Subject: Six-axis arm to work beside people

Hello,

We supply workcells to machine shops and packers. We need a six-axis collaborative robot arm that loads machines and stacks boxes beside people, without a fence. We expect to sell 2,000 a year. The arm alone, without its control box, should cost no more than €8,000 to build.

It must carry 10 kg, gripper included, at a reach of 1300 mm, and return to a taught point within ±0.15 mm. Every axis should manage at least 100°/s. The base and the wrist axes should turn a full turn each way from the middle, and no cable may hang outside where it can snag. Two fitters lift the arm into place, so keep it under 35 kg. It works indoors among dust and splashes: IP54.

It has to suit a cell assessed to ISO 10218-1, and to notice when it touches somebody. If the power fails at rest, it must catch its load in any position; at full stretch the tool may sink 50 mm at most. A technician must be able to move a dead arm by hand.

These interfaces are fixed:
- Our plinth takes four M8 bolts on a 170 mm circle and two 8 mm locating pins 132 mm apart. The foot must stay within 200 mm diameter.
- The tool face is ISO 9409-1-50-4-M6, with an 8-pin M8 connector beside it that gives 12 or 24 V at 0.6 A.
- Our control box supplies 48 V DC through a 25 A fuse, with one data pair. Typical draw should be 350 W.

Our customers can't wait for a repair. A faulty joint should be exchanged on site, with hand tools, within two hours.

Please tell us what you would build, and where it falls short.

Regards,
Head of Product, Workcells

**Design reasoning**

**What 10 kg at 1300 mm asks of the joints**

1. *Load cases.* At full stretch the load puts 10 × 9.81 × 1.3 = 128 Nm on the shoulder. The arm's own weight adds about 120 Nm, an estimate until it is weighed, so the shoulder holds about 248 Nm. The elbow sees 10 × 9.81 × 0.688 = 67 Nm plus roughly 45 Nm. With the load's centre 100 mm beyond the tool face, wrist 1 sees 10 × 9.81 × 0.224 = 22 Nm plus a few for its own weight.

2. *Chain.* The links are 612 and 572.3 mm, and the wrist adds 115.7 mm: 1300 mm from the shoulder axis to the last wrist axis.

**Six joints, three sizes**

3. *A motor in every joint.* Motors near the base with belts would lighten the wrist. But a faulty drive could then not be exchanged as one joint, so each joint is a closed unit.

4. *Sizes.* One size throughout would be cheapest to develop, but weight at the wrist counts most. Gear, bearing and motor weigh 2.1 kg in the medium joint and 0.94 kg in the small one. Medium wrists would add 3.6 kg at 1.18 m or more, about 41 Nm, and take the shoulder to 289 Nm. So there are two large barrels (Ø149), one medium (Ø116) and three small (Ø90), all to one pattern.

5. *Gear.* A planetary gear with 3 arcmin of backlash would let the tool wander 1.1 mm at full reach. Strain wave gears of 101:1 are used instead, in sizes 32, 25 and 20. The motors run at 2020 rpm for 120°/s, and at 3030 rpm for 180°/s.

6. *Torque.* Motor torque × 101 × 0.75 gives:

| Joint | Needs, Nm | Continuous, Nm | Peak, Nm | Gear's average limit, Nm |
|---|---|---|---|---|
| Shoulder | 248 | 265 | 330 | 281 |
| Elbow | 112 | 124 | 150 | 140 |
| Wrist 1 | about 25 | 41 | 56 | 64 |

   A crossed roller bearing in each joint carries the next link, so the gear and motor bearings don't.

7. *Position.* A 19-bit ring on the output resolves 2π × 1300 / 2¹⁹ = 0.016 mm at full reach. A 1024-line disc measures the motor. Contact is found from motor current, which saves six torque sensors.

**Catching the arm when power fails**

8. *Brake.* A full-face friction brake needs a strong magnet in each joint. Here a spring lifts an 8 mm pin between the three arms of a star wheel, and a small solenoid held at 0.15 A keeps it down. The wheel slips at 4, 1.9 or 1 Nm, which protects the gear. At the shoulder that holds 4 × 101 = 404 Nm.

9. *The price is a short drop.* The motor may turn a third of a turn before it is caught, or 1.19° at the joint. With the tool face stretched out to 1332 mm, shoulder, elbow and wrist 1 together give 28 + 15 + 3 = 46 mm there. The wheels then slip until the fall is stopped. With the gear's friction left out and the load's centre 100 mm beyond the tool face, that takes up to 258 × 1.19° / (404 − 258) = 2.1° at the shoulder, or 49 mm more.

**Joints that twist off**

10. *Faces.* Screws driven from inside would mean opening the joint. Instead, hexagon screws stand in one face and pass keyholes in the other. The joint twists 9 to 11° until a slot meets a dowel, and a thin spanner tightens the screws from the side. Where the screws stand outside a tube, they use round holes and come right out.

11. *Friction carries the stop.* A slipping brake sends 4 × 101 / 0.75 = 539 Nm through the large output face. Ten M6 at 6.7 kN hold 10 × 6700 × 0.15 × 0.064 = 643 Nm. The medium output face holds 371 against 256 Nm, and the small one 169 against 135 Nm. The elbow's side port has sixteen M4, good for 594 Nm against an estimated 480 Nm.

**Links and housings**

12. *Tubes.* They are 6063-T6, Ø108 × 3 and Ø86 × 2.5. An Ø80 × 3 upper tube would bend 2.5 times as far. Carbon fibre would be lighter, but the cost aim rules it out. A 540 Nm stop gives 25 MPa in the upper tube and 50 MPa in the forearm, both at the skimmed laps. The cross pins' holes can triple that to 150 MPa, under the 170 MPa at which 6063-T6 yields. The tubes are bonded to their flanges, and a cross pin in each lap keeps the joint axes parallel.

13. *Housings.* Barrel and side port are one A356-T6 casting. Milling from solid would waste most of the billet, and steel cores could not form the hollow behind the port. At 2,000 to 6,000 of each size a year, gravity dies with sand cores suit. They ask for 3 to 3.5 mm walls, fillets, and 1.5 mm of stock on the machined seats.

**Wires through turning joints**

14. Two power and two data wires run through a fixed-to-output tube inside each hollow motor shaft. They twist between a rubber clamp and two ties, so no slip rings are needed. The shoulder at peak torque and full speed takes 330 × 2.09 / 0.75 = 920 W, or 19 A before winding losses. The power wires are therefore 2.5 mm² as far as the elbow. Beyond it they are 0.75 mm², behind a 10 A fuse.

**How each family is made**

- Foot, housings, elbow bend: gravity die cast round sand cores, heat treated, machined.
- Output, tube and tool flanges: 6061-T6, turned, drilled or milled, anodised.
- Arm tubes and cable tubes: sawn from drawn tube, ends turned.
- Motor shafts and brake pins: 42CrMo4, turned, hardened, ground.
- Bearing plates: 6061-T6, turned and milled.
- Star wheels, retainers, cover plates: laser cut, which needs no press tool for each size.
- Brake pin springs: coiled from spring wire.
- Caps: injection moulded polypropylene.
- Gaskets and black rings: moulded nitrile rubber. Slide rings: turned PTFE.
- Boards: six layers in the joints, four at the tool.
- Bought: gears, bearings, motor kits, encoders, solenoids, seals, disc springs, connectors, wires, fasteners. The small gear's rim is made to order, 6 mm under the catalogue size.

**From bench to plinth**

1. Bond the stator into the housing; fit seal, wave washer, and the shaft with its bearings and plate.
2. Add the brake stack.
3. From the output end, fit flexspline, main bearing, circular spline and wave generator. Grease the gear and close it with the output flange.
4. Fit encoders, board and cover plate. Tighten the plate once the cable tube has centred it, then run the joint in.
5. Bond and pin the tubes in a jig.
6. Build from foot to tool flange, feeding the wires forward and tying them in the tubes, and cover the screw heads with the rubber rings.
7. Plug in, fit the caps, calibrate.

For an exchange, take off the caps, unplug the wires, move the rings aside, loosen the screws and twist the joint off. For the elbow, the two ties in the forearm must be cut as well, because its wires run on through there. The base's wires end at the cable inlet without a plug, so they need one inside the foot, within reach once the joint is twisted off.

**Check against the brief**

- 10 kg: not shown yet. With the load's centre at 1300 mm only 17 Nm is spare at the shoulder, and that rests on the estimated 120 Nm. The arm's own moment must be worked out from its pieces before release; above 137 Nm the shoulder needs a stronger motor. With the centre 100 mm beyond the tool face and stretched out to 1.41 m, about 7 Nm is left there and 1 Nm at the elbow. About 80 Nm of peak torque is left to accelerate at full stretch, so moves there are gentle. Long grippers need a lower payload.
- Reach 1300 mm: met, 612 + 572.3 + 115.7 = 1300 mm.
- ±0.15 mm: to be tested.
- 100°/s: met, 120°/s at base and shoulder, 180°/s elsewhere.
- Full turns: met at the base. Missed in part at the wrist: in one 35° band of wrist 2, the last joint's cap would brush the forearm, so the controller bars part of wrist 1's turn. A cure means a longer wrist or a shorter last joint, so a question to the buyer: can the cells do without that part?
- No outside cable: met; all wires run inside, from the foot's inlet to the tool's socket.
- Under 35 kg: the specification says 28.9 kg, while the sum of the pieces is nearer 31.3 kg. Either meets it; to be weighed.
- IP54: to be tested.
- ISO 10218-1 and contact sensing: to be tested. Either of two processors on a board can stop the motor and drop the brake.
- Catching the load in any position: met by calculation; the shoulder's brake holds 404 Nm against 258 Nm at most, the elbow's 192 Nm against 123 Nm.
- Sink under 50 mm: missed at full stretch in the worst case. Free travel alone can take 46 mm, and the brakes' slip adds up to 49 mm from the shoulder and some from the elbow. How much the gears' friction saves is to be tested. Before release, the pin brakes in shoulder and elbow must give way to spring-applied friction brakes, which have no free travel, slipping at the same 4 and 1.9 Nm; their closing time is to be tested. Their magnets add weight and current and will hardly fit the 13 mm between bearing plate and board, so both joints must probably grow at the cap end.
- Moving a dead arm: to be tested. The joint's cap must come off, the arm must be lifted off the pin, and the pin's button must be held down while the joint is pushed against its gear. A sling must carry the arm before shoulder or elbow is freed, and their friction brakes need a hand release that closes when let go.
- Plinth, tool face and connector: met. The foot is 190 mm across, with four 8.5 mm holes on 170 mm and two 8 mm pin holes 132 mm apart; the tool face has four M6 on 50 mm and an 8-pin M8 socket. The tool's 12 or 24 V supply: to be tested.
- 48 V and 25 A: met if the controller limits the sum of the axes. Three wrists at full power would draw about 15 A, so they must be held under their 10 A fuse. One data pair: met, an RS-485 bus through all seven boards.
- 350 W typical: to be tested.
- Exchange in two hours: to be tested. A broken wire inside a joint is bench work, because its plugs don't pass the cable tube.
- €8,000: not costed; the parts must be priced at 2,000 arms a year before release. The shared joint pattern, castings, pin brake, aluminium tubes and current sensing serve it; the special small gear and the friction brakes work against it.
- Other weak spots: the large joints' faces hold only 1.19 times a slipping brake's torque, and the wires' twisting life is to be tested. A face that slips back to its keyholes' eyes drops the arm, so before release each twisted face needs a lock against turning back. That lock is still to be worked out: it has to bear a slipping brake's torque even when the screws are loose, which is 539 / 0.064 = 8.4 kN at the large output face and about 480 / 0.0495 = 9.7 kN at the elbow's side port. It must also go in from the side after the twist, where an output flange's rim is only 3.5 mm high, and come out again with hand tools. The model doesn't have the changes needed before release yet: its shoulder and elbow still have pin brakes and their present length, its twisted faces have no locks, and the base's wires have no plug in the foot.

design.py (build123d, millimetres) builds the pieces and their assembly, and ends with product, the parts list, where each made piece names the folder of its shop programs. Part 1 of 4:

FILE: design.py
"""Six-axis collaborative arm: 1300 mm reach, 10 kg payload, two large joints, one medium and three small."""
import math
from collections import defaultdict, namedtuple
from functools import cache
from types import SimpleNamespace

from build123d import *


# ---------------------------------------------------------------- axes and pose
SHOULDER_HEIGHT, UPPER_ARM, FOREARM = 127.3, 612, 572.3
ELBOW_STEP, TOOL_REACH = 127.8, 92.2
UPPER_ARM_RISE, ELBOW_FOLD, WRIST_LEAN, TOOL_DIP = 36, 106, 1, 46  # degrees
RATIO, EFFICIENCY = 101, 0.75  # 200 teeth in 202, flexspline fixed

# ---------------------------------------------------------------- fits and standard holes
PRESS, SLIP, BOND, RUN = 0.02, 0.04, 0.1, 0.1  # on the diameter
PILOT_PLAY, SHAFT_SEAT = 0.15, 0.012  # a flange in its bore; a ball bearing with C3 clearance on its m5 seat
TUBE_PRESS, CLOSE = 0.03, 0.01  # the cable tube in its flange; what centres an encoder
LEAD_IN, BREAK = 0.5, 0.3
STOCK = 1.5  # machining stock on the castings
PITCH = {2: 0.4, 2.5: 0.45, 3: 0.5, 4: 0.7, 5: 0.8, 6: 1, 8: 1, 20: 1.5}
CLEARANCE = {2: 2.4, 2.5: 2.9, 3: 3.4, 4: 4.5, 5: 5.5, 6: 6.6}
CAP_HEAD = {2: (3.8, 1.5), 2.5: (4.5, 2), 3: (5.5, 2.5), 4: (7, 3), 5: (8.5, 4)}  # ISO 4762: head, key
HEX_HEAD = {3: (5.5, 2), 4: (7, 2.8), 6: (10, 4)}  # ISO 4017: across flats, height
CAPTIVE_WASHER = {3: (6, 0.5), 4: (8, 0.8), 6: (11.5, 0.8)}  # small series: outside, thickness
DOWEL_LENGTH = {3: 8, 4: 10, 5: 10}
DRILL_POINT = 140

Screws = namedtuple("Screws", "count circle d length")
Bearing = namedtuple("Bearing", "bore outside width land")
Seal = namedtuple("Seal", "bore outside width")
ORing = namedtuple("ORing", "bore cord")
Face = namedtuple("Face", "screws pilot ring dowel twist")  # a bolted face between two modules; ring: its thickness; twist: degrees along a keyhole
Plug = namedtuple("Plug", "ways pitch depth height")
Circlip = namedtuple("Circlip", "thick groove width")  # DIN 471
DiscSpring = namedtuple("DiscSpring", "outside bore thick free fitted")  # DIN 2093, series C

# ---------------------------------------------------------------- bolted faces: class 10.9, M6 at 8 Nm (6.7 kN), M4 at 4 Nm (5 kN), M3 at 1.5 Nm (2.5 kN)
# The screws stand 1.5 proud (0.5 in a tube flange's neck), pass the eyes of the keyholes, and the module is twisted until the end of its guide slot meets the dowel; a spanner 2.5 thick tightens them
# from the side. Friction alone (0.15) bears 640, 370, 590 and 169 Nm; a brake that slips sends 530, 255, 480 and 135 Nm through them. The dowel only sets the angle.
LARGE_FACE = Face(Screws(10, 128, 6, 14), pilot=114, ring=9, dowel=5, twist=11)
BEND_FACE = Face(Screws(10, 99, 4, 12), pilot=88, ring=7, dowel=4, twist=9)
ELBOW_FACE = BEND_FACE._replace(screws=Screws(16, 99, 4, 12))
SMALL_FACE = Face(Screws(12, 75, 3, 10), pilot=67, ring=6, dowel=3, twist=10)
FLANGE_PLATE, PILOT_DEPTH, PORT_RELIEF = 5, 3, 1  # a port is bored this much past its ring, for the heads of the gear's screws
KEYHOLE_EYE, GUIDE_PLAY = {3: 6.8, 4: 8.6, 6: 12.2}, 0.5

# ---------------------------------------------------------------- common to all joints
FLANGE_EDGE, SKIRT = 3.5, 8.5  # bright edge of the output flange; lower edge of the housing
SLIDE_RING, FLAT_RING = 1.5, 1.7
RING_GAP, RING_SLIT, RING_GRIP, RING_LIP = 0.3, 2, 0.3, 0.5  # slide ring: end play, slit; rubber rings: under their seat, into the housing
BEAD, BEAD_WIDTH = 0.6, 1.5  # keeps a rubber ring on its flange
PORT_STEP, BLEND = 0.5, 6  # the side port is this much slimmer than its barrel, and blends in
PLUG_SCREW_BACK, PLUG_SCREW_SINK, PLUG_SCREW_SEAT = 4, 1, 6  # the seat is sunk twice as far as the cast skin wanders
PLUG_BOSS_D, PLUG_BOSS_DEPTH = 8, 9  # round that screw's thread, where the port's ring is too thin for it
CAP_WALL, CAP_ROOF, CAP_TAPER, CAP_DRAFT = 2.2, 3, 2.5, 0.7
CAP_LAP, CAP_LEDGE, CAP_BAND = 2, 5.5, 7  # above the cap's edge: housing rim, gasket ledge, top of the band
CAP_PLAY, CAP_PROUD = 0.3, 1.6
GASKET, GASKET_FOOT, GASKET_FIN = 4.4, 2.4, 1.2
CAP_RIDGE = 2
CAP_PANEL, CAP_PANEL_FROM, CAP_PANEL_ANGLE, CAP_PANEL_BELOW = 0.5, 125, 38, 18  # raised field for the label, beside a small cap's rear ridge
CAST_FILLET, RIB, WALL_RUNOUT = 2, 8, 4
LEAD_SLOT_WIDTH, LEAD_SLOT_DEPTH = 10, 9  # motor leads leave the stator sleeve here
SPOT_DEPTH = 1
SPLINE_PILOT, SEAL_POCKET, SEAL_SHOULDER = 1.5, 4.5, 1
BEARING_SHOULDER, HUB_GAP = 2, 1  # lip and retainer touch the rear bearing's outer ring only; the front bearing's hub ends this far under the rotor
GEAR_DOWEL_OUT, GEAR_DOWEL_PLAY = 2.5, 0.2  # the outer race's dowel in the housing: it only clocks, since the bore centres the race and the screws' grip bears the torque
O_GROOVE_WIDTH, O_GROOVE_DEPTH = 1.4, 0.75  # in cords
OLDHAM_DISC, OLDHAM_DOG, OLDHAM_FACE, OLDHAM_COLLAR, OLDHAM_FLOAT = 1.8, 4, 5, 1, 0.3  # the wave generator floats this far to each side
AIR_GAP, FORK_GAP, GROOVE_PLAY = 0.5, 0.7, 0.1

# Heights above the top of the stator sleeve; the same stack stands on every joint
PLATE_SPIGOT, PLATE_EAR, PLATE_TOP, PLATE_LIP = 2, 4, 11, 1.5
PRELOAD_ROOM, SPRING_BITE, WAVE_STRIP = 1, 0.3, 0.3  # under the front bearing, which slides
RETAINER, RETAINER_LOBE, RETAINER_OUT, RETAINER_PLAY, RETAINER_THREAD = 1.5, 7.5, 3.5, 0.5, 5.3  # it clamps the rear bearing; its screws stand so far outside that
BRAKE_SEAT, FRICTION_WASHER, STAR, BRAKE_DISCS, SHIM, THICKEST_SHIM = 11.5, 1, 2.5, 3, 0.3, 0.8
SUPPORT_RING = BRAKE_SEAT - PLATE_TOP + PLATE_LIP  # between the rear bearing's inner ring and the brake
STAR_ARMS, STAR_TIP, STAR_FLANK = 3, 3, 35
STANDOFFS, STANDOFF_FLATS, POST_THREAD = (20, 14, 6), 5.5, 3
BOARD, COVER, COVER_ARM, COVER_TIP = 2, 2.5, 9, 3.5  # the arms end so far past their standoffs, 1 or more inside the cap
BOARD_ROOM = 2  # between the board's edge and the housing's wall
BOARD_BOTTOM = PLATE_EAR + STANDOFFS[0]
BOARD_TOP = BOARD_BOTTOM + BOARD
GAP_PAD, HEAT_BOSS_ANGLE, HEAT_BOSS_CUTTER = 1, 56, 16
HEAT_BOSS_TOP = BOARD_BOTTOM - GAP_PAD
COVER_BOTTOM = BOARD_TOP + STANDOFFS[1]
COVER_TOP = COVER_BOTTOM + COVER
CAP_SEAT = COVER_TOP + STANDOFFS[2]
CROWN = 55
WHEEL_HUB_AT, SHAFT_TOP, DISC = 25, 30, 0.6
SHAFT_FLAT, SHAFT_FLAT_LENGTH = 0.6, 4.5  # under the code wheel's set screw
RING_HUB_AT, TRACK_AT, TRACK, SET_SCREW = 31.5, 36, 2.5, 4
TIP_FLANGE, TIP_FLANGE_WIDTH = 0.8, 0.75  # of the bearing at the cable tube's tip
HEAD_LENGTH, HEAD_WIDTH, HEAD_SCREW_BACK, HEAD_SCREW_SPAN, HEAD_LEAD_AT = 12, 15, 4, 9, 38
WIRE_ARCH = 48.5

# Brake pin and solenoid
PIN_D, PIN_LENGTH, PIN_NECK_D, PIN_NECK, PIN_HOLLOW_D, PIN_HOLLOW, PIN_TRAVEL = 8, 12, 2.5, 8, 4.5, 10, 3.5
PIN_ROOM, PIN_VENT = 0.5, 2  # the lowered pin stays clear of its guide's floor, so that the plunger seats on its pole
PIN_FLOOR, PIN_SPRING_FITTED = BRAKE_SEAT - PIN_LENGTH - PIN_ROOM, PIN_HOLLOW + PIN_ROOM
PIN_SPRING_D, PIN_SPRING_WIRE, PIN_SPRING_COILS, PIN_SPRING_FREE = 4, 0.35, 9, 18
SOLENOID_D, SOLENOID_HEIGHT, PLUNGER_D, PLUNGER_HOLE, SOLENOID_PINS, BUTTON_D = 14, 13, 7, 3.5, 9, 5

# Wiring
BUS_PLUG, ENCODER_PLUG, THERMISTOR_PLUG = Plug(2, 2.54, 5, 10), Plug(6, 1.25, 4, 6), Plug(2, 1.25, 4, 6)
TOOL_PLUG, TOOL_IO_PLUG = Plug(4, 3, 4.5, 8), Plug(8, 1.25, 4, 4)
BUS_WIRE, RIBBON, BEND_RADIUS = 1.3, 0.8, 3.2  # bends in wire diameters
WIRE_NOTCH, WIRE_NOTCH_BACK = 22, 3.5
HARNESS_LANES, MOTOR_LANES, THERMISTOR_LANE = (-5.6, -3, -9.5, -8), (1.5, 4.2, 6.9), -0.2  # across the board's notch
BUNDLE = ((1.5, 1.2), (-1.5, 1.2), (-0.9, -1.6), (0.9, -1.6))  # 48 V, 0 V, bus A, bus B in a cable tube
TIE_HOLE, TIE_STEM, TIE_WIDTH, TIE_STRAP, TIE_HEAD, TIE_INSET = 3, 4, 2.5, 0.8, 5, 5  # cable ties on a fir-tree foot; on the cover plate they stand so far inside its edge
TIE_CORE, TIE_FIN, TIE_FINS_AT = 2.2, 3.6, (0.7, 1.6, 2.5)  # the last fin springs out behind a cover plate
TIE_LIFT = WIRE_ARCH - COVER_TOP  # from the face that a tie stands on to the middle of its wires
CLAMP_LENGTH, CLAMP_COLLAR, WIRE_FIT = 8, 2, 0.1  # the bush that grips the wires at each output


class Size:
    """One size of joint. Its z runs from the output face to the cap, its x toward the side port."""

    def __init__(self, name, **sizes):
        self.name = name
        self.__dict__.update(sizes)
        self.crown = self.sleeve_top + CROWN
        self.gear_r = self.radius - self.wall
        self.race_bottom = self.boss + self.spline_width
        self.brim_bottom = self.race_bottom + self.race_width
        self.seat = self.brim_bottom + self.brim
        self.floor = self.seat + self.bulkhead
        self.flange_top = self.boss + SPLINE_PILOT
        self.wave_bottom = self.flange_top + 0.5 + self.clip.thick
        self.wave_top = self.wave_bottom + self.wave_width
        self.stack_top = self.sleeve_top - PLATE_SPIGOT - 1 - self.end_turn
        self.stack_bottom = self.stack_top - self.stack
        self.front_bearing = self.stack_bottom - AIR_GAP - self.bearing.width
        self.spring_floor = self.front_bearing - PRELOAD_ROOM
        self.retainer_top = PLATE_TOP - PLATE_LIP - self.bearing.width
        self.rear_bearing = self.sleeve_top + self.retainer_top
        self.retainer_screws = Screws(3, self.bearing.outside + 2 * RETAINER_OUT, 2.5, 6)
        self.sleeve_r = self.stator_d / 2 + self.sleeve_wall
        self.winding_r = self.stator_d / 2 - 2.5
        self.disc_r = self.pin_r - 8
        self.brake_d = int(self.brake_spring.bore)  # the seat that guides the disc springs, with the play of DIN 2093
        self.brake_r = (self.brake_d - SLIP / 2) / 2
        self.hub_r = self.shaft_d / 2 + SET_SCREW
        self.star_r = self.pin_r - PIN_NECK_D / 2 - 0.5
        self.heat_boss = (self.star_r + 1.25, self.plug_r - 2.5)
        self.tube_d = self.tip_bearing.bore
        self.tip_seat = self.tip_bearing.outside - self.tip_press
        self.board_r = self.gear_r - BOARD_ROOM
        self.rated = int(self.motor_nm * RATIO * EFFICIENCY)  # the gear bears 281, 140 or 64 Nm on average
        self.post_angles = [(k + 0.5) * 360 / self.posts for k in range(self.posts)]
        self.power_plug, self.motor_plug = (Plug(ways, self.plug_pitch, 7, 14) for ways in (2, 3))
        self.tube_plug = self.power_plug._replace(pitch=self.tube_pitch)


ANGLES = dict(motor=35, tube_power=92, optical=140, solenoid=215, absolute=255, tube_bus=279, port_bus=315, port_power=332)  # on the board
TIE_ANGLES = (92, 293)  # of the power pair and the bus pair on the cover plate, clear of the encoder heads
LARGE = Size(
    "Large", radius=74.5, axis=92, port=84, edge_far=44, edge_mid=56, edge_near=79, cap_round=7, posts=6, post_r=64, recess_d=7.5, ridges=False,
    wall=3.5, web=54, output_face=LARGE_FACE, port_face=LARGE_FACE, sleeve_top=127, sleeve_wall=5, bulkhead=7,
    gear=32, pitch_d=81, boss=12, spline_d=110, spline_width=17, race_d=116, race_width=21, brim=4, wave_width=14,
    inner_screws=Screws(16, 100, 5, 40), outer_screws=Screws(12, 132, 5, 20), key=5, key_length=12,
    spline_ring=ORing(87, 1.5), brim_ring=ORing(120, 1.5), motor_seal=Seal(28, 37, 4), output_seal=Seal(25, 35, 4),
    clip=Circlip(1.2, 23.9, 3), washer_d=35, brake_spring=DiscSpring(50, 25.4, 1.25, 2.85, 2.4),  # slips at 4 Nm
    stator_d=100, stator_bore=60, stack=40, end_turn=10, rotor_seat=36, shaft_d=25, shaft_bore=18, pin_r=36, pad=(8, 30),
    bearing=Bearing(30, 47, 9, 35), bearing_name="6906", preload_free=2.5, tip_bearing=Bearing(15, 21, 4, 17.6), tip_name="F6702", tip_press=PRESS,
    plug_r=50, plug_pitch=5.7, tube_pitch=5.7, lane=63, power_wire=2.6, tube_wire=2.6, motor_wire=2.4, tie_angles=(110, 255),
    angles=dict(motor=55, tube_power=110, optical=135, solenoid=185, absolute=235, tube_bus=255, port_bus=290, port_power=310),
    peak=330, speed=120, motor_nm=3.5, amps=20)
MEDIUM = Size(
    "Medium", radius=58, axis=68, port=68, edge_far=28, edge_mid=40, edge_near=62.5, cap_round=8, posts=3, post_r=48.5, recess_d=9.5, ridges=False,
    wall=3, web=44, output_face=BEND_FACE, port_face=ELBOW_FACE, sleeve_top=89, sleeve_wall=4, bulkhead=6,
    gear=25, pitch_d=63, boss=10, spline_d=85, spline_width=13, race_d=89, race_width=18, brim=3, wave_width=11,
    inner_screws=Screws(16, 77, 4, 35), outer_screws=Screws(12, 102, 4, 16), key=4, key_length=8,
    spline_ring=ORing(68, 1), brim_ring=ORing(92, 1), motor_seal=Seal(22, 30, 4), output_seal=Seal(20, 28, 4),
    clip=Circlip(1.2, 19, 2.6), washer_d=28, brake_spring=DiscSpring(40, 20.4, 1, 2.3, 1.95),  # slips at 1.9 Nm
    stator_d=80, stator_bore=48, stack=22, end_turn=6, rotor_seat=28, shaft_d=20, shaft_bore=14, pin_r=29, pad=(7, 26),
    bearing=Bearing(25, 37, 7, 28.8), bearing_name="6805", preload_free=1.9, tip_bearing=Bearing(12, 18, 4, 14.6), tip_name="F6701", tip_press=PRESS,
    plug_r=41, plug_pitch=5.7, tube_pitch=3.96, lane=49, power_wire=2.6, tube_wire=1.8, motor_wire=2.4, angles=ANGLES, tie_angles=TIE_ANGLES,
    peak=150, speed=180, motor_nm=1.65, amps=15)
SMALL = Size(
    "Small", radius=45, axis=61.7, port=54, edge_far=10, edge_mid=23, edge_near=49.5, cap_round=10, posts=3, post_r=36, recess_d=6.5, ridges=True,
    wall=3, web=42, output_face=SMALL_FACE, port_face=SMALL_FACE, sleeve_top=74, sleeve_wall=3.5, bulkhead=5,
    gear=20, pitch_d=50, boss=8.5, spline_d=66, spline_width=10.5, race_d=68.5, race_width=14.5, brim=3, wave_width=9,
    inner_screws=Screws(16, 60, 3, 30), outer_screws=Screws(12, 77, 3, 12), key=3, key_length=6,  # the gear's rim is made to order, 6 under the catalogue's
    spline_ring=ORing(53.5, 0.8), brim_ring=ORing(70.5, 0.8), motor_seal=Seal(18, 24, 3), output_seal=Seal(17, 25, 4),
    clip=Circlip(1, 16.2, 2.3), washer_d=24, brake_spring=DiscSpring(35.5, 18.3, 0.9, 2.05, 1.85),  # slips at 1 Nm
    stator_d=60, stator_bore=36, stack=16, end_turn=6, rotor_seat=23, shaft_d=17, shaft_bore=12, pin_r=24, pad=(4, 20),
    bearing=Bearing(20, 32, 7, 23.8), bearing_name="6804", preload_free=1.6, tip_bearing=Bearing(10, 15, 4, 12.2), tip_name="F6700", tip_press=PRESS / 2,
    plug_r=32, plug_pitch=3.96, tube_pitch=3.96, lane=37.5, power_wire=1.8, tube_wire=1.8, motor_wire=1.6, angles=ANGLES, tie_angles=TIE_ANGLES,
    peak=56, speed=180, motor_nm=0.55, amps=6)
CABLE_TUBE_WALL, CABLE_TUBE_STEP, CABLE_TUBE_STOP, GROMMET, GROMMET_LENGTH = 1, 0.5, 1, 0.8, 3

# ---------------------------------------------------------------- foot: four M8 bolts on a 170 circle, 190 footprint
FOOT_HEIGHT = SHOULDER_HEIGHT - LARGE.axis
FOOTPRINT, FOOT_BOLT_CIRCLE, FOOT_BOLT_HOLE, FOOT_BOLT_SEAT, FOOT_BOLT_GRIP = 190, 170, 8.5, 17, 10
FOOT_D, LUG_WIDTH, LUG_HEIGHT, LUG_ROUND, LUG_BLEND, LUG_ROOT, FOOT_DRAFT = 150, 34, 11, 11, 8, 6, 2
BOSS_WIDTH, BOSS_REACH, BOSS_ROUND = 54, 86, 5
INLET_AT, INLET_THREAD, INLET_RECESS_D, INLET_RECESS = 16, 20, 24, 4
FOOT_FLOOR, FOOT_WALL, INLET_WALL, FOOT_PIN_D, FOOT_PIN_SPAN, FOOT_PIN_DEPTH = 5, 5.5, 7, 8, 132, 9

# ---------------------------------------------------------------- tubes, their flanges and the elbow bend
BEND_R, BEND_PORT = 57, 66
BEND_LEG, BEND_WALL, BEND_SWEEP = ELBOW_STEP - MEDIUM.axis, 3.5, 59
Tube = namedtuple("Tube", "d wall")
UPPER_TUBE, FOREARM_TUBE = Tube(108, 3), Tube(86, 2.5)
SPIGOT_LENGTH, SPIGOT_WALL, TUBE_SKIM = 25, 3, 1  # bonded lap, bored this much over the tube's own bore
CROSS_PIN = 4  # one through the middle of each lap, flush with the tube's back: they hold the two axes of a link parallel
TubeEnd = namedtuple("TubeEnd", "face tube rim_r collar_r collar cone pin_angle edge", defaults=[0, 0])  # edge: what stays bright between port and black ring
SHOULDER_END = TubeEnd(LARGE_FACE, UPPER_TUBE, rim_r=71.5, collar_r=55.5, collar=18, cone=3)
UPPER_ELBOW_END = TubeEnd(ELBOW_FACE, UPPER_TUBE, rim_r=56, collar_r=56, collar=13, cone=None, edge=3)
LOWER_ELBOW_END = TubeEnd(BEND_FACE, FOREARM_TUBE, rim_r=54.3, collar_r=44, collar=11, cone=0.5)
WRIST_END = TubeEnd(SMALL_FACE, FOREARM_TUBE, rim_r=43.3, collar_r=43.3, collar=13, cone=None, pin_angle=180)
UPPER_TUBE_LENGTH = UPPER_ARM - LARGE.port - SHOULDER_END.collar - MEDIUM.port - UPPER_ELBOW_END.collar
FOREARM_TUBE_LENGTH = FOREARM - BEND_PORT - LOWER_ELBOW_END.collar - SMALL.port - WRIST_END.collar
END_RING_WALL, END_RING_LAP = 2, 0.8
HEAD_ROOM, COLLAR_TIE_AT = 0.7, 8
NECK_PLATE, NECK_WALL, NECK_SHOULDER = 4, 5.5, 3  # where the tube is as wide as the port, the screws' heads stand in a neck of the flange, under the black ring

# ---------------------------------------------------------------- tool flange: ISO 9409-1-50-4-M6
TOOL_LENGTH = TOOL_REACH - SMALL.axis
TOOL_SPIGOT_D, TOOL_SPIGOT, TOOL_RECESS_D, TOOL_RECESS, TOOL_CHAMFER = 63, 6.5, 31.5, 6, 3
TOOL_CIRCLE, TOOL_THREAD, TOOL_THREAD_DEPTH, TOOL_PIN_D, TOOL_PIN_DEPTH = 50, 6, 8, 6, 6.5
TOOL_NOTCH_WIDTH, TOOL_NOTCH_R, TOOL_NOTCH_BACK, TOOL_NOTCH_ROUND, TOOL_SOCKET_AT, TOOL_SOCKET_THREAD = 16, 39, 4, 4, 11.5, 8
TOOL_SEAM_AT, TOOL_SEAM, TOOL_SEAM_DEPTH = 5, 0.5, 0.4  # the fine seam round the flange
TOOL_FLOOR, TOOL_SPACER_D, TOOL_SPACER, TOOL_BOARD_THREAD = 19, 5, 2, 5.5
TOOL_BOARD_AT = TOOL_SPACER - TOOL_FLOOR
TOOL_BOARD_R, TOOL_BOARD_FLAT, TOOL_BOARD_SCREWS, TOOL_IO_AT = 30, 24, Screws(2, 52, 2.5, 8), -15
TOOL_PLUG_AT, TOOL_LOOP_X, TOOL_LOOP_Y, TOOL_LOOP_AT = (-9, -16), 20, 6, -10.8  # the harness plug lies on its side; the wires reach it by a loop over the board's parts

FROM_BASE = (Align.CENTER, Align.CENTER, Align.MIN)
FROM_TOP = (Align.CENTER, Align.CENTER, Align.MAX)


# ================================================================ features that many pieces share
def tan(degrees):
    return math.tan(math.radians(degrees))


def polar(radius, degrees):
    return radius * math.cos(math.radians(degrees)), radius * math.sin(math.radians(degrees))


def circle_of(screws):
    """Where a ring of screws stands; +x lies between two of them."""
    return [polar(screws.circle / 2, (k + 0.5) * 360 / screws.count) for k in range(screws.count)]


def places_of(face):
    """The angles of a bolted face's even places: the dowel has the first, on +x, so that a flange goes on one way only, and the screws the others."""
    return [k * 360 / (face.screws.count + 1) for k in range(face.screws.count + 1)]


def screws_of(face):
    return [polar(face.screws.circle / 2, angle) for angle in places_of(face)[1:]]


def dowel_of(face):
    return face.screws.circle / 2, 0


def head_height(face):
    return HEX_HEAD[face.screws.d][1] + CAPTIVE_WASHER[face.screws.d][1]


def dowel_depth(face):
    return DOWEL_LENGTH[face.dowel] / 2


def chamfered(corners):
    """The corners (radius, z) of a half section; a third number chamfers that corner."""
    points = []
    for before, corner, after in zip(corners[-1:] + corners, corners, corners[1:] + corners[:1]):
        here = Vector(*corner[:2])
        points += [here + (Vector(*other[:2]) - here).normalized() * corner[2] for other in (before, after)] if len(corner) > 2 else [here]
    return [(round(p.X, 4), round(p.Y, 4)) for p in points]


def half_section(corners, rounds=()):
    """The sketch to revolve about z. rounds: (corner, radius) pairs."""
    with BuildSketch(Plane.XZ) as section:
        with BuildLine():
            Polyline(*chamfered(corners), close=True)
        make_face()
        for corner, radius in rounds:
            fillet(section.vertices().sort_by_distance(corner)[0], radius)
    return section.sketch


def ring_corners(inner_r, outer_r, bottom, top, chamfer=None):
    return [(*corner, chamfer) if chamfer else corner for corner in ((inner_r, bottom), (outer_r, bottom), (outer_r, top), (inner_r, top))]


def drill_depth(d, depth):
    """A tap drill goes on past the thread."""
    return depth + 1.6 * PITCH[d]


@cache
def tapped_hole(d, depth):
    core_r, floor = (d - PITCH[d]) / 2, drill_depth(d, depth)
    with BuildPart() as hole:
        revolve(half_section([(0, 0), (d / 2, 0), (d / 2, -depth), (core_r, -depth), (core_r, -floor), (0, -floor - core_r / tan(DRILL_POINT / 2))]), Axis.Z)
    return hole.part


@cache
def drilled_hole(d, depth):
    with BuildPart() as hole:
        revolve(half_section([(0, 0), (d / 2, 0), (d / 2, -depth), (0, -depth - d / 2 / tan(DRILL_POINT / 2))]), Axis.Z)
    return hole.part


@cache
def reamed_hole(d, depth):
    drill_r, floor = d / 2 - 0.1, depth + 0.6
    with BuildPart() as hole:
        revolve(half_section([(0, 0), (d / 2, 0), (d / 2, -depth), (drill_r, -depth), (drill_r, -floor), (0, -floor - drill_r / tan(DRILL_POINT / 2))]), Axis.Z)
    return hole.part


def face_thread_depth(face):
    return face.ring + 2 * PITCH[face.screws.d]


def pilot_corners(face, depth):
    return [(0, 0), (face.pilot / 2 + LEAD_IN, 0), (face.pilot / 2, -LEAD_IN), (face.pilot / 2, -depth), (0, -depth)]


def bolted_face(face, at, depth):
    """Pilot bore, tapped holes and dowel hole of a face that takes a flange."""
    with Locations(at):
        add(pilot_bore(face, depth), mode=Mode.SUBTRACT)
        with Locations(*screws_of(face)):
            add(tapped_hole(face.screws.d, face_thread_depth(face)), mode=Mode.SUBTRACT)
        with Locations(dowel_of(face)):
            add(reamed_hole(face.dowel - PRESS, dowel_depth(face)), mode=Mode.SUBTRACT)


def pilot_bore(face, depth):
    with BuildPart() as bore:
        revolve(half_section(pilot_corners(face, depth)), Axis.Z)
    return bore.part


def slot_arc(face, start=0):
    """The middle line of the slot at a face's first place."""
    return Edge.make_circle(face.screws.circle / 2, start_angle=start, end_angle=start + face.twist)


def guide_arc(face):
    """The guide slot is wider than the dowel, and set on so far that its end touches it."""
    return slot_arc(face, math.degrees(GUIDE_PLAY / face.screws.circle))


def eyes_of(face):
    return [polar(face.screws.circle / 2, angle + face.twist) for angle in places_of(face)[1:]]


def keyholes(face):
    """A keyhole for each screw, and the guide slot of the dowel."""
    with BuildSketch() as holes:
        with Locations(*[Rot(0, 0, angle) for angle in places_of(face)[1:]]):
            SlotArc(slot_arc(face), CLEARANCE[face.screws.d])
        with Locations(*eyes_of(face)):
            Circle(KEYHOLE_EYE[face.screws.d] / 2)
        SlotArc(guide_arc(face), face.dowel + GUIDE_PLAY)
    return holes.sketch


def port_of(s):
    """The side port's face: z out of it, x toward its dowel."""
    return Pos(s.port, 0, s.axis) * Rot(0, 90, 0)


def rim_arc(s):
    """Seen from the side, the cap's edge is an arc that rises from the back over the port."""
    return Edge.make_three_point_arc((-s.radius, 0, s.axis + s.edge_far), (0, 0, s.axis + s.edge_mid), (s.radius, 0, s.axis + s.edge_near))


@cache
def above_rim(s, lift):
    """All that lies more than lift above the cap's edge."""
    with BuildPart() as room:
        with BuildSketch(Plane.XZ):
            with Locations((rim_arc(s).arc_center.X, rim_arc(s).arc_center.Z)):
                Circle(rim_arc(s).radius - lift)
        extrude(amount=3 * s.radius, both=True)
    return room.part


# ================================================================ housings
@cache
def housing_skin(s, stock=0):
    """Barrel and side port, blended."""
    with BuildPart() as skin:
        with Locations((0, 0, -2 * BLEND)):
            Cylinder(s.radius, s.crown + 4 * BLEND, rotation=(0, 0, 180), align=FROM_BASE)
        with BuildSketch(Plane(origin=(0, 0, s.axis), x_dir=(0, 0, -1), z_dir=(1, 0, 0))):
            Circle(s.radius - PORT_STEP)
        extrude(amount=s.port + stock)
        fillet(skin.edges().filter_by(GeomType.BSPLINE), BLEND)
        split(bisect_by=Plane.XY.offset(SKIRT - stock))
        add(above_rim(s, CAP_LAP), mode=Mode.SUBTRACT)
    return skin.part


@cache
def port_room(s):
    """The hollow behind the port's ring. The gear's wall runs on through it, tied to the ring by a web."""
    with BuildPart() as room:
        with BuildSketch(Plane(origin=(0, 0, s.axis), x_dir=(0, 0, -1), z_dir=(1, 0, 0))):
            Circle(s.gear_r - PORT_STEP)
        extrude(amount=s.port - s.port_face.ring)
        fillet(room.edges().filter_by(GeomType.CIRCLE).sort_by(Axis.X)[-1], CAST_FILLET)
        Cylinder(s.radius - PORT_STEP, s.floor, rotation=(0, 0, 180), align=FROM_BASE, mode=Mode.SUBTRACT)
        Box(2 * s.port, s.web, s.floor, align=FROM_BASE, mode=Mode.SUBTRACT)
        Cylinder(s.sleeve_r + CAST_FILLET + 1, s.crown, rotation=(0, 0, 180), align=FROM_BASE, mode=Mode.SUBTRACT)
        with Locations(plug_screw_of(s)):
            Cylinder(PLUG_BOSS_D / 2, PLUG_BOSS_DEPTH, align=FROM_TOP, mode=Mode.SUBTRACT)
        with Locations(port_of(s) * Pos(0, 0, 2 * STOCK)):
            Cylinder(s.port_face.pilot / 2 - STOCK, s.port_face.ring + PORT_RELIEF + 2 * STOCK, align=FROM_TOP)
    return room.part


def shaft_hole_r(s):
    return s.motor_seal.outside / 2 - SEAL_SHOULDER


@cache
def housing_room(s):
    """The inside as cast: gear room, bulkhead with its bearing hub, stator sleeve, and a rib under each standoff"""
    hub_r, hub_top, top = s.bearing.outside / 2 + 3.5, s.stack_bottom - HUB_GAP, s.sleeve_top + STOCK
    bore_r, sleeve_in = shaft_hole_r(s) - STOCK, s.stator_d / 2 - STOCK
    roots = [(s.gear_r - STOCK, s.seat - STOCK), (hub_r, s.floor), (sleeve_in, s.floor), (s.sleeve_r, s.floor), (s.gear_r, s.floor)]
    corners = [(0, 0), (s.gear_r - STOCK, 0), roots[0], (bore_r, s.seat - STOCK), (bore_r, hub_top), (hub_r, hub_top), *roots[1:3],
               (sleeve_in, top), (s.sleeve_r, top), *roots[3:], (s.gear_r, s.crown), (0, s.crown)]
    rib = [(s.sleeve_r - 1, s.floor - 1), (s.gear_r + 1, s.floor - 1), (s.gear_r + 1, top - WALL_RUNOUT), (s.gear_r - 2.5, top - WALL_RUNOUT), (s.gear_r - 2.5, top), (s.sleeve_r - 1, top)]
    with BuildPart() as room:
        revolve(half_section(corners, [(root, CAST_FILLET) for root in roots]), Axis.Z)
        add(port_room(s))
        for angle in s.post_angles:
            extrude(Rot(0, 0, angle) * half_section(rib), amount=RIB / 2, both=True, mode=Mode.SUBTRACT)
        with Locations((s.stator_d / 2, MOTOR_LANES[1], s.sleeve_top - LEAD_SLOT_DEPTH)):
            Box(4 * s.sleeve_wall, LEAD_SLOT_WIDTH, 2 * LEAD_SLOT_DEPTH, align=FROM_BASE)
    return room.part


def gear_seat_corners(s):
    """Bored from the output end: the gear's seat, and the shaft seal's with the shoulder that stops it."""
    gear_r, seal_r, shoulder = s.gear_r + SLIP / 2, s.motor_seal.outside / 2, s.seat + s.motor_seal.width
    return [(gear_r + LEAD_IN, SKIRT), (gear_r, SKIRT + LEAD_IN), (gear_r, s.seat), (seal_r + BREAK, s.seat), (seal_r, s.seat + BREAK), (seal_r, shoulder),
            (shaft_hole_r(s), shoulder), (shaft_hole_r(s), s.spring_floor)]


def motor_seat_corners(s):
    """Bored from the cap end: the front bearing's seat with the floor of its wave washer, the stator's seat, and the top of the sleeve."""
    bearing_r, hub_top, stator_r = (s.bearing.outside + SLIP / 2) / 2, s.stack_bottom - HUB_GAP, (s.stator_d + BOND) / 2
    return [(bearing_r, s.spring_floor), (bearing_r, hub_top - LEAD_IN), (bearing_r + LEAD_IN, hub_top), (bearing_r + LEAD_IN, s.stack_bottom),
            (stator_r, s.stack_bottom), (stator_r, s.sleeve_top - LEAD_IN), (stator_r + LEAD_IN, s.sleeve_top), (s.gear_r - 1, s.sleeve_top), (s.gear_r - 1, s.sleeve_top + 2 * STOCK)]


def plug_screw_of(s):
    return Pos(s.port - PLUG_SCREW_BACK, 0, s.axis + s.radius - PORT_STEP - PLUG_SCREW_SINK)


def gear_dowel_of(s):
    """The foot of the dowel that clocks outer race, flexspline and housing; it is as thick as their screws."""
    return Pos(s.outer_screws.circle / 2, 0, s.seat + GEAR_DOWEL_OUT - DOWEL_LENGTH[s.outer_screws.d])


def spot_face_d(screws):
    return CAP_HEAD[screws.d][0] + 0.5


POST_THREAD_DEPTH, PLUG_THREAD_DEPTH = 7.5, 6


@cache
def housing(s):
    """A356, solution treated and aged to T6 before it is machined, like the foot and the elbow bend."""
    with BuildPart() as part:
        add(housing_skin(s))
        add(housing_room(s), mode=Mode.SUBTRACT)
        revolve(half_section([(0, SKIRT), *gear_seat_corners(s), *motor_seat_corners(s), (0, s.sleeve_top + 2 * STOCK)]), Axis.Z, mode=Mode.SUBTRACT)
        bolted_face(s.port_face, port_of(s), s.port_face.ring + PORT_RELIEF)
        with Locations((0, 0, s.floor - SPOT_DEPTH)):
            with Locations(*circle_of(s.outer_screws)):
                Cylinder(spot_face_d(s.outer_screws) / 2, 2 * CAST_FILLET, align=FROM_BASE, mode=Mode.SUBTRACT)
                Cylinder(CLEARANCE[s.outer_screws.d] / 2, s.bulkhead, align=FROM_TOP, mode=Mode.SUBTRACT)
        with Locations(Pos(s.outer_screws.circle / 2, 0, s.seat) * Rot(180, 0, 0)):
            add(drilled_hole(s.outer_screws.d + GEAR_DOWEL_PLAY, GEAR_DOWEL_OUT + LEAD_IN), mode=Mode.SUBTRACT)
        with Locations(*[(*polar(s.post_r, angle), s.sleeve_top) for angle in s.post_angles]):
            add(tapped_hole(POST_THREAD, POST_THREAD_DEPTH), mode=Mode.SUBTRACT)
        with Locations(plug_screw_of(s)):
            Cylinder(PLUG_SCREW_SEAT / 2, 3, align=FROM_BASE, mode=Mode.SUBTRACT)
            add(tapped_hole(POST_THREAD, PLUG_THREAD_DEPTH), mode=Mode.SUBTRACT)
    return part.part


# ================================================================ caps
def cap_outside_r(s, z):
    return s.radius - 0.3 - (z - s.axis - s.edge_far) * tan(CAP_TAPER)


def cap_dome(s, inset=0, roof=0):
    bottom, top = s.axis + s.edge_far - 1, s.crown - roof
    shoulder = (cap_outside_r(s, top) - inset, top)
    return half_section([(0, bottom), (cap_outside_r(s, bottom) - inset, bottom), shoulder, (0, top)], [(shoulder, s.cap_round - inset)])


def cap_panel(s):
    bottom, top = s.axis + s.edge_far, s.crown - CAP_PANEL_BELOW
    return half_section([(cap_outside_r(s, z) + out, z + rise) for z, out, rise in ((bottom, -1, 0), (bottom, CAP_PANEL, 0), (top, CAP_PANEL, 0), (top, -1, 1))])


def cap_band(s, proud, lift, edge=0):
    """The band round the cap's edge, up to lift above that edge."""
    bottom, top = s.axis + s.edge_far - 1, s.axis + s.edge_near + 2 * CAP_BAND
    with BuildPart() as band:
        with Locations((0, 0, bottom)):
            Cone(s.radius + proud + (s.edge_near - s.edge_far) * tan(CAP_DRAFT), s.radius + proud - 2 * CAP_BAND * tan(CAP_DRAFT), top - bottom, align=FROM_BASE)
        add(above_rim(s, lift), mode=Mode.SUBTRACT)
        if edge:
            fillet(band.edges().filter_by(GeomType.BSPLINE), edge)
    return band.part


@cache
def cap_outside(s):
    """The cap as the mould's cavity sees it: dome, band, panel, ridges and screw recesses."""
    floor, ridge_top = s.sleeve_top + CAP_SEAT + CAP_WALL, s.crown - s.cap_round
    with BuildPart() as outside:
        revolve(cap_dome(s), Axis.Z)
        add(cap_band(s, CAP_PROUD, CAP_BAND, CAP_PROUD))
        if s.ridges:
            revolve(Rot(0, 0, CAP_PANEL_FROM) * cap_panel(s), Axis.Z, CAP_PANEL_ANGLE)
        for angle in s.post_angles if s.ridges else ():
            with Locations(Rot(0, 0, angle) * Pos(cap_outside_r(s, ridge_top) - CAP_RIDGE / 2, 0, ridge_top) * Rot(0, -CAP_TAPER, 0)):
                Cone(CAP_RIDGE + 0.2, CAP_RIDGE - 0.4, ridge_top - s.axis - s.edge_far, align=FROM_TOP)
        with Locations(*[(*polar(s.post_r, angle), floor) for angle in s.post_angles]):
            Cone(s.recess_d / 2, s.recess_d / 2 + 0.2, CAP_BAND, align=FROM_BASE, mode=Mode.SUBTRACT)
    return outside.part


@cache
def cap_inside(s):
    """The room in the cap: a ledge for the gasket, and a boss under each screw."""
    with BuildPart() as inside:
        revolve(cap_dome(s, CAP_WALL, CAP_ROOF), Axis.Z)
        with BuildSketch(Plane.XY.offset(s.sleeve_top + CAP_SEAT)):
            with PolarLocations(s.post_r + CAP_BAND / 2, s.posts, s.post_angles[0]):
                SlotCenterToCenter(CAP_BAND, s.recess_d + 1.6 * CAP_WALL)
        extrude(amount=CAP_BAND, taper=-CAP_TAPER, mode=Mode.SUBTRACT)
        add(cap_band(s, CAP_PLAY, CAP_LEDGE))
        with Locations(*[(*polar(s.post_r, angle), s.sleeve_top + CAP_SEAT) for angle in s.post_angles]):
            Cylinder(CLEARANCE[POST_THREAD] / 2, CAP_WALL, align=FROM_BASE)
    return inside.part


@cache
def cap(s):
    with BuildPart() as part:
        add(cap_outside(s))
        add(cap_inside(s), mode=Mode.SUBTRACT)
        add(above_rim(s, 0), mode=Mode.INTERSECT)
    return part.part


@cache
def gasket(s):
    """Its foot lies on the housing's cast rim, and its fin gives under the cap's ledge; drawn free, and squeezed by a fifth"""
    with BuildPart() as part:
        revolve(half_section(ring_corners(s.gear_r + 0.2, s.radius, s.axis, s.crown)), Axis.Z)
        add(above_rim(s, CAP_LAP + GASKET_FOOT), mode=Mode.SUBTRACT)
        revolve(half_section(ring_corners(s.radius - 2, s.radius - 2 + GASKET_FIN, s.axis, s.crown)), Axis.Z)
        add(above_rim(s, CAP_LAP), mode=Mode.INTERSECT)
        add(above_rim(s, CAP_LAP + GASKET), mode=Mode.SUBTRACT)
    return part.part


# ================================================================ output side of a joint
def spline_bore_r(s):
    return s.pitch_d / 2 + 0.5


def output_flange_corners(s):
    pilot_r, step_r, boss_r = (s.output_face.pilot - PILOT_PLAY) / 2, s.radius - 2 * SLIDE_RING, s.spline_d / 2 - 0.5
    spigot_r, seal_r, tube_r = spline_bore_r(s) - SLIP / 2, s.output_seal.outside / 2, s.tube_d / 2
    mouth_r, stop, pocket = s.tube_d / 2 - CABLE_TUBE_WALL, CABLE_TUBE_STOP - PILOT_DEPTH, s.flange_top - SEAL_POCKET
    return [(mouth_r, -PILOT_DEPTH, BREAK), (pilot_r, -PILOT_DEPTH, LEAD_IN), (pilot_r, 0), (s.radius - 0.2, 0, BREAK), (s.radius - 0.2, FLANGE_EDGE, BREAK),
            (step_r, FLANGE_EDGE), (step_r, FLANGE_PLATE, BREAK), (boss_r, FLANGE_PLATE), (boss_r, s.boss, BREAK), (spigot_r, s.boss), (spigot_r, s.flange_top, BREAK),
            (seal_r, s.flange_top, LEAD_IN), (seal_r, pocket), (tube_r, pocket, LEAD_IN), (tube_r, stop), (mouth_r, stop)]


@cache
def output_flange(s):
    """The last piece of the gear's side: screws from its pilot face clamp it and the circular spline to the inner race. By its keyholes the joint twists on and off whole."""
    with BuildPart() as part:
        revolve(half_section(output_flange_corners(s)), Axis.Z)
        extrude(keyholes(s.output_face), amount=FLANGE_PLATE, dir=(0, 0, 1), mode=Mode.SUBTRACT)
        with Locations(*circle_of(s.inner_screws)):
            Hole(CLEARANCE[s.inner_screws.d] / 2)
    return part.part


def slide_ring_corners(s):
    return ring_corners(s.radius - 2 * SLIDE_RING, s.radius - SLIDE_RING, FLANGE_EDGE, SKIRT - RING_GAP)


@cache
def slide_ring(s):
    """Bridges the spanner's gap under the black band; it is slit, so that it springs off"""
    with BuildPart() as part:
        revolve(half_section(slide_ring_corners(s)), Axis.Z)
        Box(s.radius, RING_SLIT, SKIRT, align=(Align.MIN, Align.CENTER, Align.MIN), mode=Mode.SUBTRACT)
    return part.part


def flat_ring_corners(s):
    bore_r, outer_r, gap = s.radius - SLIDE_RING - RING_GRIP, s.radius - SLIDE_RING + FLAT_RING, SKIRT - FLANGE_EDGE
    return [(bore_r, 0), (outer_r, 0), (outer_r, gap - RING_GAP), (outer_r - 0.5, gap + RING_LIP), (outer_r - 1, gap + RING_LIP), (bore_r, gap - RING_GAP)]


@cache
def flat_ring(s):
    """The black band, drawn free: it is stretched over the slide ring, and its greased lip wipes the housing."""
    corners = flat_ring_corners(s)
    with BuildPart() as part:
        revolve(half_section(corners, [(corners[1], LEAD_IN)]), Axis.Z)
    return part.part


def cable_tube_span(s):
    return CABLE_TUBE_STOP - PILOT_DEPTH, s.sleeve_top + COVER_TOP + TIP_FLANGE


def cable_tube_corners(s):
    bore_r, body_r, (bottom, top) = s.tube_d / 2 - CABLE_TUBE_WALL, s.tube_d / 2 + CABLE_TUBE_STEP, cable_tube_span(s)
    foot_r, tip_r, step, shoulder = (s.tube_d + TUBE_PRESS) / 2, (s.tube_d - CLOSE) / 2, s.flange_top - SEAL_POCKET + LEAD_IN, s.sleeve_top + TRACK_AT
    return [(bore_r, bottom, BREAK), (foot_r, bottom, BREAK), (foot_r, step), (body_r, step), (body_r, shoulder), (tip_r, shoulder), (tip_r, top, BREAK), (bore_r, top, BREAK)]


@cache
def cable_tube(s):
    """Pressed into the output flange, its tip in a ball bearing; it shields the wires from the motor shaft and carries the absolute encoder's ring on a shoulder"""
    with BuildPart() as part:
        revolve(half_section(cable_tube_corners(s)), Axis.Z)
    return part.part


# ================================================================ motor shaft, bearing plate and brake
def brake_clip_at(s):
    return s.sleeve_top + BRAKE_SEAT + 2 * FRICTION_WASHER + STAR + BRAKE_DISCS * s.brake_spring.fitted + SHIM


def clip_grooves(s):
    """From and to, under the wave generator and over the brake."""
    width = s.clip.thick + GROOVE_PLAY
    return [(z, z + width) for z in (s.wave_bottom - width + GROOVE_PLAY / 2, brake_clip_at(s) - GROOVE_PLAY)]

def shaft_corners(s, grooves=True):
    end_r, bearing_r, rotor_r, bore_r = (s.shaft_d - SLIP / 2) / 2, (s.bearing.bore + SHAFT_SEAT) / 2, (s.rotor_seat - BOND) / 2, s.shaft_bore / 2
    bottom, top, collar_r, collar_top = s.flange_top - s.output_seal.width, s.sleeve_top + SHAFT_TOP, s.rotor_seat / 2 + 1.5, s.stack_top + 2
    wave_groove, brake_groove = ([(end_r, low), (s.clip.groove / 2, low), (s.clip.groove / 2, high), (end_r, high)] if grooves else [] for low, high in clip_grooves(s))
    shoulder, seat = s.front_bearing + s.bearing.width, s.rear_bearing + s.bearing.width - BREAK  # the rear seat ends inside its ring, so that the brake's springs clamp that
    track_r, track_top = s.motor_seal.bore / 2, s.front_bearing - LEAD_IN  # the seal's track is slimmer than the bearing's seat, so the bearing slides over it
    brake_top = brake_clip_at(s) - THICKEST_SHIM - GROOVE_PLAY  # a seat thicker than the shaft's end stops inside the upper friction washer
    brake_step = [(s.brake_r, brake_top, 0.4 * (s.brake_r - end_r)), (end_r, brake_top)] if s.brake_d > s.shaft_d else []
    return [(bore_r, bottom, BREAK), (end_r, bottom, LEAD_IN), *wave_groove, (end_r, s.wave_top), (track_r, s.wave_top, 0.4 * (track_r - s.shaft_d / 2)),
            (track_r, track_top), (bearing_r, track_top, LEAD_IN),
            (bearing_r, shoulder), (rotor_r, shoulder, BREAK), (rotor_r, s.stack_top), (collar_r, s.stack_top), (collar_r, collar_top), (rotor_r, collar_top),
            (rotor_r, s.rear_bearing, BREAK), (bearing_r, s.rear_bearing), (bearing_r, seat, BREAK), (s.brake_r, seat), *brake_step, *brake_groove,
            (end_r, top, LEAD_IN), (bore_r, top, BREAK)]


def key_of(s):
    """The floor of the keyway that drives the wave generator; z out of the shaft, x along it."""
    return Pos(s.shaft_d / 2 - s.key / 2, 0, s.wave_bottom + s.wave_width / 2) * Rot(0, 90, 0)


def flat_of(s):
    """The middle of the inner edge of the flat that drives the code wheel, in line with the keyway."""
    return Pos(s.shaft_d / 2 - SHAFT_FLAT, 0, s.sleeve_top + SHAFT_TOP - SHAFT_FLAT_LENGTH)


@cache
def motor_shaft(s):
    with BuildPart() as part:
        revolve(half_section(shaft_corners(s)), Axis.Z)
        with BuildSketch(Plane(key_of(s))):
            SlotOverall(s.key_length, s.key)
        extrude(amount=s.key, mode=Mode.SUBTRACT)
        with Locations(flat_of(s)):
            Box(SHAFT_FLAT, s.shaft_d, SHAFT_FLAT_LENGTH, align=(Align.MIN, Align.CENTER, Align.MIN), mode=Mode.SUBTRACT)
    return part.part


def plate_corners(s):
    spigot_r, ear_r, seat_r = (s.stator_d + BOND - RUN) / 2, s.post_r + RIB / 2 + 0.5, (s.bearing.outside + SLIP / 2) / 2
    (well_r, hub_r), lip, lip_r = s.heat_boss, PLATE_TOP - PLATE_LIP, seat_r - BEARING_SHOULDER
    recess_r = s.bearing.outside / 2 + BEARING_SHOULDER + RETAINER_PLAY / 2
    return [(seat_r, s.retainer_top, BREAK), (recess_r, s.retainer_top), (recess_r, -PLATE_SPIGOT, BREAK), (spigot_r, -PLATE_SPIGOT, BREAK), (spigot_r, 0), (ear_r, 0),
            (ear_r, PLATE_EAR), (hub_r, PLATE_EAR), (hub_r, HEAT_BOSS_TOP), (well_r, HEAT_BOSS_TOP), (well_r, PLATE_TOP), (lip_r, PLATE_TOP, BREAK), (lip_r, lip), (seat_r, lip)]


def rim_cut(s):
    """The plate's rim is milled away along this arc; what stays is the boss under the board's power stage."""
    radius = sum(s.heat_boss) / 2
    spared = HEAT_BOSS_ANGLE / 2 + math.degrees(HEAT_BOSS_CUTTER / 2 / radius)
    return Rot(0, 0, s.angles["motor"]) * Edge.make_circle(radius, start_angle=spared, end_angle=360 - spared)


def gap_pad_of(s):
    width, length = s.pad
    return Rot(0, 0, s.angles["motor"]) * Pos(math.sqrt(s.heat_boss[1] ** 2 - length ** 2 / 4) - width / 2, 0, HEAT_BOSS_TOP)


def eared_outline(s, disc_r, width, root):
    """A disc with an arm out to each standoff."""
    with BuildSketch() as outline:
        Circle(disc_r)
        with PolarLocations(s.post_r / 2, s.posts, s.post_angles[0]):
            SlotCenterToCenter(s.post_r, width)
        fillet(outline.vertices().filter_by(lambda v: abs(math.hypot(v.X, v.Y) - disc_r) < 0.01 and abs(v.Y) > 0.01), root)
    return outline.sketch


def plate_outline(s, grown=0):
    return eared_outline(s, s.stator_d / 2 + 2 + grown, RIB + 2 * grown, max(3.5 - grown, 0.5))


def pin_at(s):
    return polar(s.pin_r, s.angles["solenoid"])


def retainer_screws_of(s):
    """The brake pin's guide lies between two of them."""
    return [polar(s.retainer_screws.circle / 2, s.angles["solenoid"] + (k + 0.5) * 360 / s.retainer_screws.count) for k in range(s.retainer_screws.count)]


@cache
def bearing_plate(s):
    """Closes the stator sleeve, holds the locating bearing against its lip, guides the brake pin in a vented bore and leads the board's heat into the housing; the gear's screws stay open between its ears."""
    with BuildPart() as part:
        revolve(half_section(plate_corners(s)), Axis.Z)
        extrude(plate_outline(s), amount=BOARD_BOTTOM, both=True, mode=Mode.INTERSECT)
        with BuildSketch(Plane.XY.offset(PLATE_TOP)):
            SlotArc(rim_cut(s), HEAT_BOSS_CUTTER)
        extrude(amount=BOARD_BOTTOM, dir=(0, 0, 1), mode=Mode.SUBTRACT)
        with Locations(*[polar(s.post_r, angle) for angle in s.post_angles]):
            Cylinder(CLEARANCE[POST_THREAD] / 2, PLATE_EAR, align=FROM_BASE, mode=Mode.SUBTRACT)
        with Locations((*pin_at(s), PIN_FLOOR)):
            Cylinder(PIN_D / 2, PIN_ROOM + PIN_LENGTH, align=FROM_BASE, mode=Mode.SUBTRACT)
            Cylinder(PIN_VENT / 2, PLATE_TOP, align=FROM_TOP, mode=Mode.SUBTRACT)
        with Locations(*[Pos(*at, s.retainer_top) * Rot(180, 0, 0) for at in retainer_screws_of(s)]):
            Cylinder((RETAINER_LOBE + RETAINER_PLAY) / 2, PLATE_TOP, align=FROM_BASE, mode=Mode.SUBTRACT)
            add(tapped_hole(s.retainer_screws.d, RETAINER_THREAD), mode=Mode.SUBTRACT)
    return part.part


def retainer_outline(s):
    with BuildSketch() as outline:
        Circle(s.bearing.outside / 2 + BEARING_SHOULDER)
        with Locations(*retainer_screws_of(s)):
            Circle(RETAINER_LOBE / 2)
            Circle(CLEARANCE[s.retainer_screws.d] / 2, mode=Mode.SUBTRACT)
        Circle(s.bearing.outside / 2 - BEARING_SHOULDER, mode=Mode.SUBTRACT)
    return outline.sketch


@cache
def bearing_retainer(s):
    """Clamps the rear bearing's outer ring against the plate's lip; the seat is bored up to 0.05 shallower than the ring is wide. The brake's springs clamp the inner ring
    with 330 N or more, so the wave generator's thrust (207, 125 and 56 N at peak torque) moves the shaft and its code wheel neither way."""
    with BuildPart() as part:
        extrude(retainer_outline(s), amount=RETAINER)
    return part.part


def star_outline(s):
    """The arms' flanks slope, so that the pin meets a flat and not a corner."""
    hub_r, root = s.brake_spring.outside / 2 + 1, s.brake_spring.outside / 3
    flank = [(root, STAR_TIP / 2 + (s.star_r - root) * tan(STAR_FLANK)), (s.star_r, STAR_TIP / 2)]
    with BuildSketch() as outline:
        Circle(hub_r)
        with PolarLocations(0, STAR_ARMS, 180 / STAR_ARMS):
            Polygon(*[(x, -y) for x, y in flank], *flank[::-1], align=None)
        fillet(outline.vertices().filter_by(lambda v: math.hypot(v.X, v.Y) > s.star_r), LEAD_IN)
        fillet(outline.vertices().filter_by(lambda v: abs(math.hypot(v.X, v.Y) - hub_r) < 0.01 and abs(v.Y) > 0.01), 2)
        Circle(s.brake_d / 2 + 0.15, mode=Mode.SUBTRACT)
    return outline.sketch


@cache
def star_wheel(s):
    """Held on the shaft by friction alone: when the pin catches an arm, it slips and brakes the motor."""
    with BuildPart() as part:
        extrude(star_outline(s), amount=STAR)
    return part.part


def brake_pin_corners():
    body_r, neck_r, top = (PIN_D - RUN) / 2, PIN_NECK_D / 2, PIN_LENGTH + PIN_NECK
    return [(0, PIN_HOLLOW), (PIN_HOLLOW_D / 2, PIN_HOLLOW), (PIN_HOLLOW_D / 2, 0), (body_r, 0, BREAK), (body_r, PIN_LENGTH, BREAK), (neck_r, PIN_LENGTH), (neck_r, top, BREAK), (0, top)]


@cache
def make_brake_pin():
    """Hardened. Drawn as the solenoid holds it: down, with only its neck beside the star wheel.
    It rises through the wheel's whole thickness in 4 ms; at full speed the gap between two arms lasts 5 ms."""
    with BuildPart() as part:
        revolve(half_section(brake_pin_corners()), Axis.Z)
    return part.part


@cache
def make_pin_spring():
    """The room that the coils take; they press with 2.6 N here, and with 1.4 N when the pin is up"""
    with BuildPart() as part:
        revolve(half_section(ring_corners(PIN_SPRING_D / 2 - PIN_SPRING_WIRE, PIN_SPRING_D / 2, 0, PIN_SPRING_FITTED)), Axis.Z)
    return part.part


# ================================================================ drive board and cover plate
def sockets_of(s):
    """Each socket on a drive board: its kind, and its place, with the row of pins along y."""
    kinds = dict(motor=s.motor_plug, tube_power=s.tube_plug, port_power=s.power_plug, tube_bus=BUS_PLUG, port_bus=BUS_PLUG, optical=ENCODER_PLUG, absolute=ENCODER_PLUG)
    thermistor = (THERMISTOR_PLUG, Pos(s.lane - WIRE_NOTCH_BACK - THERMISTOR_PLUG.depth, THERMISTOR_LANE))
    return {role: (kind, Rot(0, 0, s.angles[role]) * Pos(s.plug_r, 0)) for role, kind in kinds.items()} | {"thermistor": thermistor}


def pins_of(kind):
    return [(k - (kind.ways - 1) / 2) * kind.pitch for k in range(kind.ways)]


def board_outline(s):
    with BuildSketch() as outline:
        Circle(s.board_r)
        with Locations((s.lane - WIRE_NOTCH_BACK + s.radius / 2, 0)):
            RectangleRounded(s.radius, WIRE_NOTCH, 1.5, mode=Mode.SUBTRACT)
        Circle(s.disc_r + 0.5, mode=Mode.SUBTRACT)  # it lifts off over both encoders' wheels
    return outline.sketch


BOARD_SCREW_HOLE = 3.2
PIN_HOLES = {5.7: 2, 3.96: 1.4, 3: 1, 2.54: 1, 1.25: 0.55}  # by the socket's pitch


@cache
def drive_board(s):
    with BuildPart() as part:
        extrude(board_outline(s), amount=BOARD)
        with Locations(*[polar(s.post_r, angle) for angle in s.post_angles]):
            Cylinder(BOARD_SCREW_HOLE / 2, BOARD, align=FROM_BASE, mode=Mode.SUBTRACT)
        with Locations(pin_at(s)):
            Cylinder(PLUNGER_HOLE / 2, BOARD, align=FROM_BASE, mode=Mode.SUBTRACT)
        for kind, frame in (sockets_of(s)[role] for role in ("motor", "tube_power", "port_power")):
            with Locations(*[frame * Pos(0, y) for y in pins_of(kind)]):
                Cylinder(PIN_HOLES[kind.pitch] / 2, BOARD, align=FROM_BASE, mode=Mode.SUBTRACT)
    return part.part


def heads_of(s):
    """Where the two encoder heads hang under the cover plate: the middle of each one's inner edge."""
    return dict(optical=Rot(0, 0, s.angles["optical"]) * Pos(s.disc_r - 3, 0), absolute=Rot(0, 0, s.angles["absolute"]) * Pos(s.hub_r + AIR_GAP, 0))


HEAD_SCREWS = [(HEAD_LENGTH - HEAD_SCREW_BACK, side * HEAD_SCREW_SPAN / 2) for side in (-1, 1)]


def cover_r(s):
    return s.disc_r + 9


def ties_of(s):
    """Where the power pair and the bus pair are tied to the cover plate; x runs outward along the wires."""
    return [Rot(0, 0, angle) * Pos(cover_r(s) - TIE_INSET, 0, COVER_TOP) for angle in s.tie_angles]


def cover_outline(s):
    with BuildSketch() as outline:
        add(eared_outline(s, cover_r(s), COVER_ARM, 4))
        Circle(s.post_r + COVER_TIP, mode=Mode.INTERSECT)
        with Locations(*[(tie.position.X, tie.position.Y) for tie in ties_of(s)]):
            Circle(TIE_HOLE / 2, mode=Mode.SUBTRACT)
        with Locations(pin_at(s)):
            Circle(PLUNGER_D / 2, mode=Mode.SUBTRACT)
        with Locations(*[polar(s.post_r, angle) for angle in s.post_angles]):
            Circle(CLEARANCE[POST_THREAD] / 2, mode=Mode.SUBTRACT)
        with Locations(*heads_of(s).values()):
            with Locations(*HEAD_SCREWS):
                Circle(CLEARANCE[2] / 2, mode=Mode.SUBTRACT)
    return outline.sketch


@cache
def cover_plate(s):
    """Keeps the wires off the encoders, and anchors them by two ties. It carries their heads and the cable tube's bearing, so that magnet ring and head cannot shift against each other.
    That bearing is its pilot: the plate floats 0.2 to each side on the standoffs, is centred by the tube, and only then is screwed tight. The bearing steadies the tube and bears none of the arm's load."""
    with BuildPart() as part:
        extrude(cover_outline(s), amount=COVER)
        Hole(s.tip_seat / 2)
    return part.part


# ================================================================ foot
INLET = Pos(0, INLET_RECESS - BOSS_REACH, INLET_AT) * Rot(90, 0, 0)
FOOT_TOP = Pos(0, 0, FOOT_HEIGHT)
FOOT_BOLTS = [polar(FOOT_BOLT_CIRCLE / 2, 45 + 90 * k) for k in range(4)]
FOOT_PINS = [(side * FOOT_PIN_SPAN / 2, 0) for side in (-1, 1)]
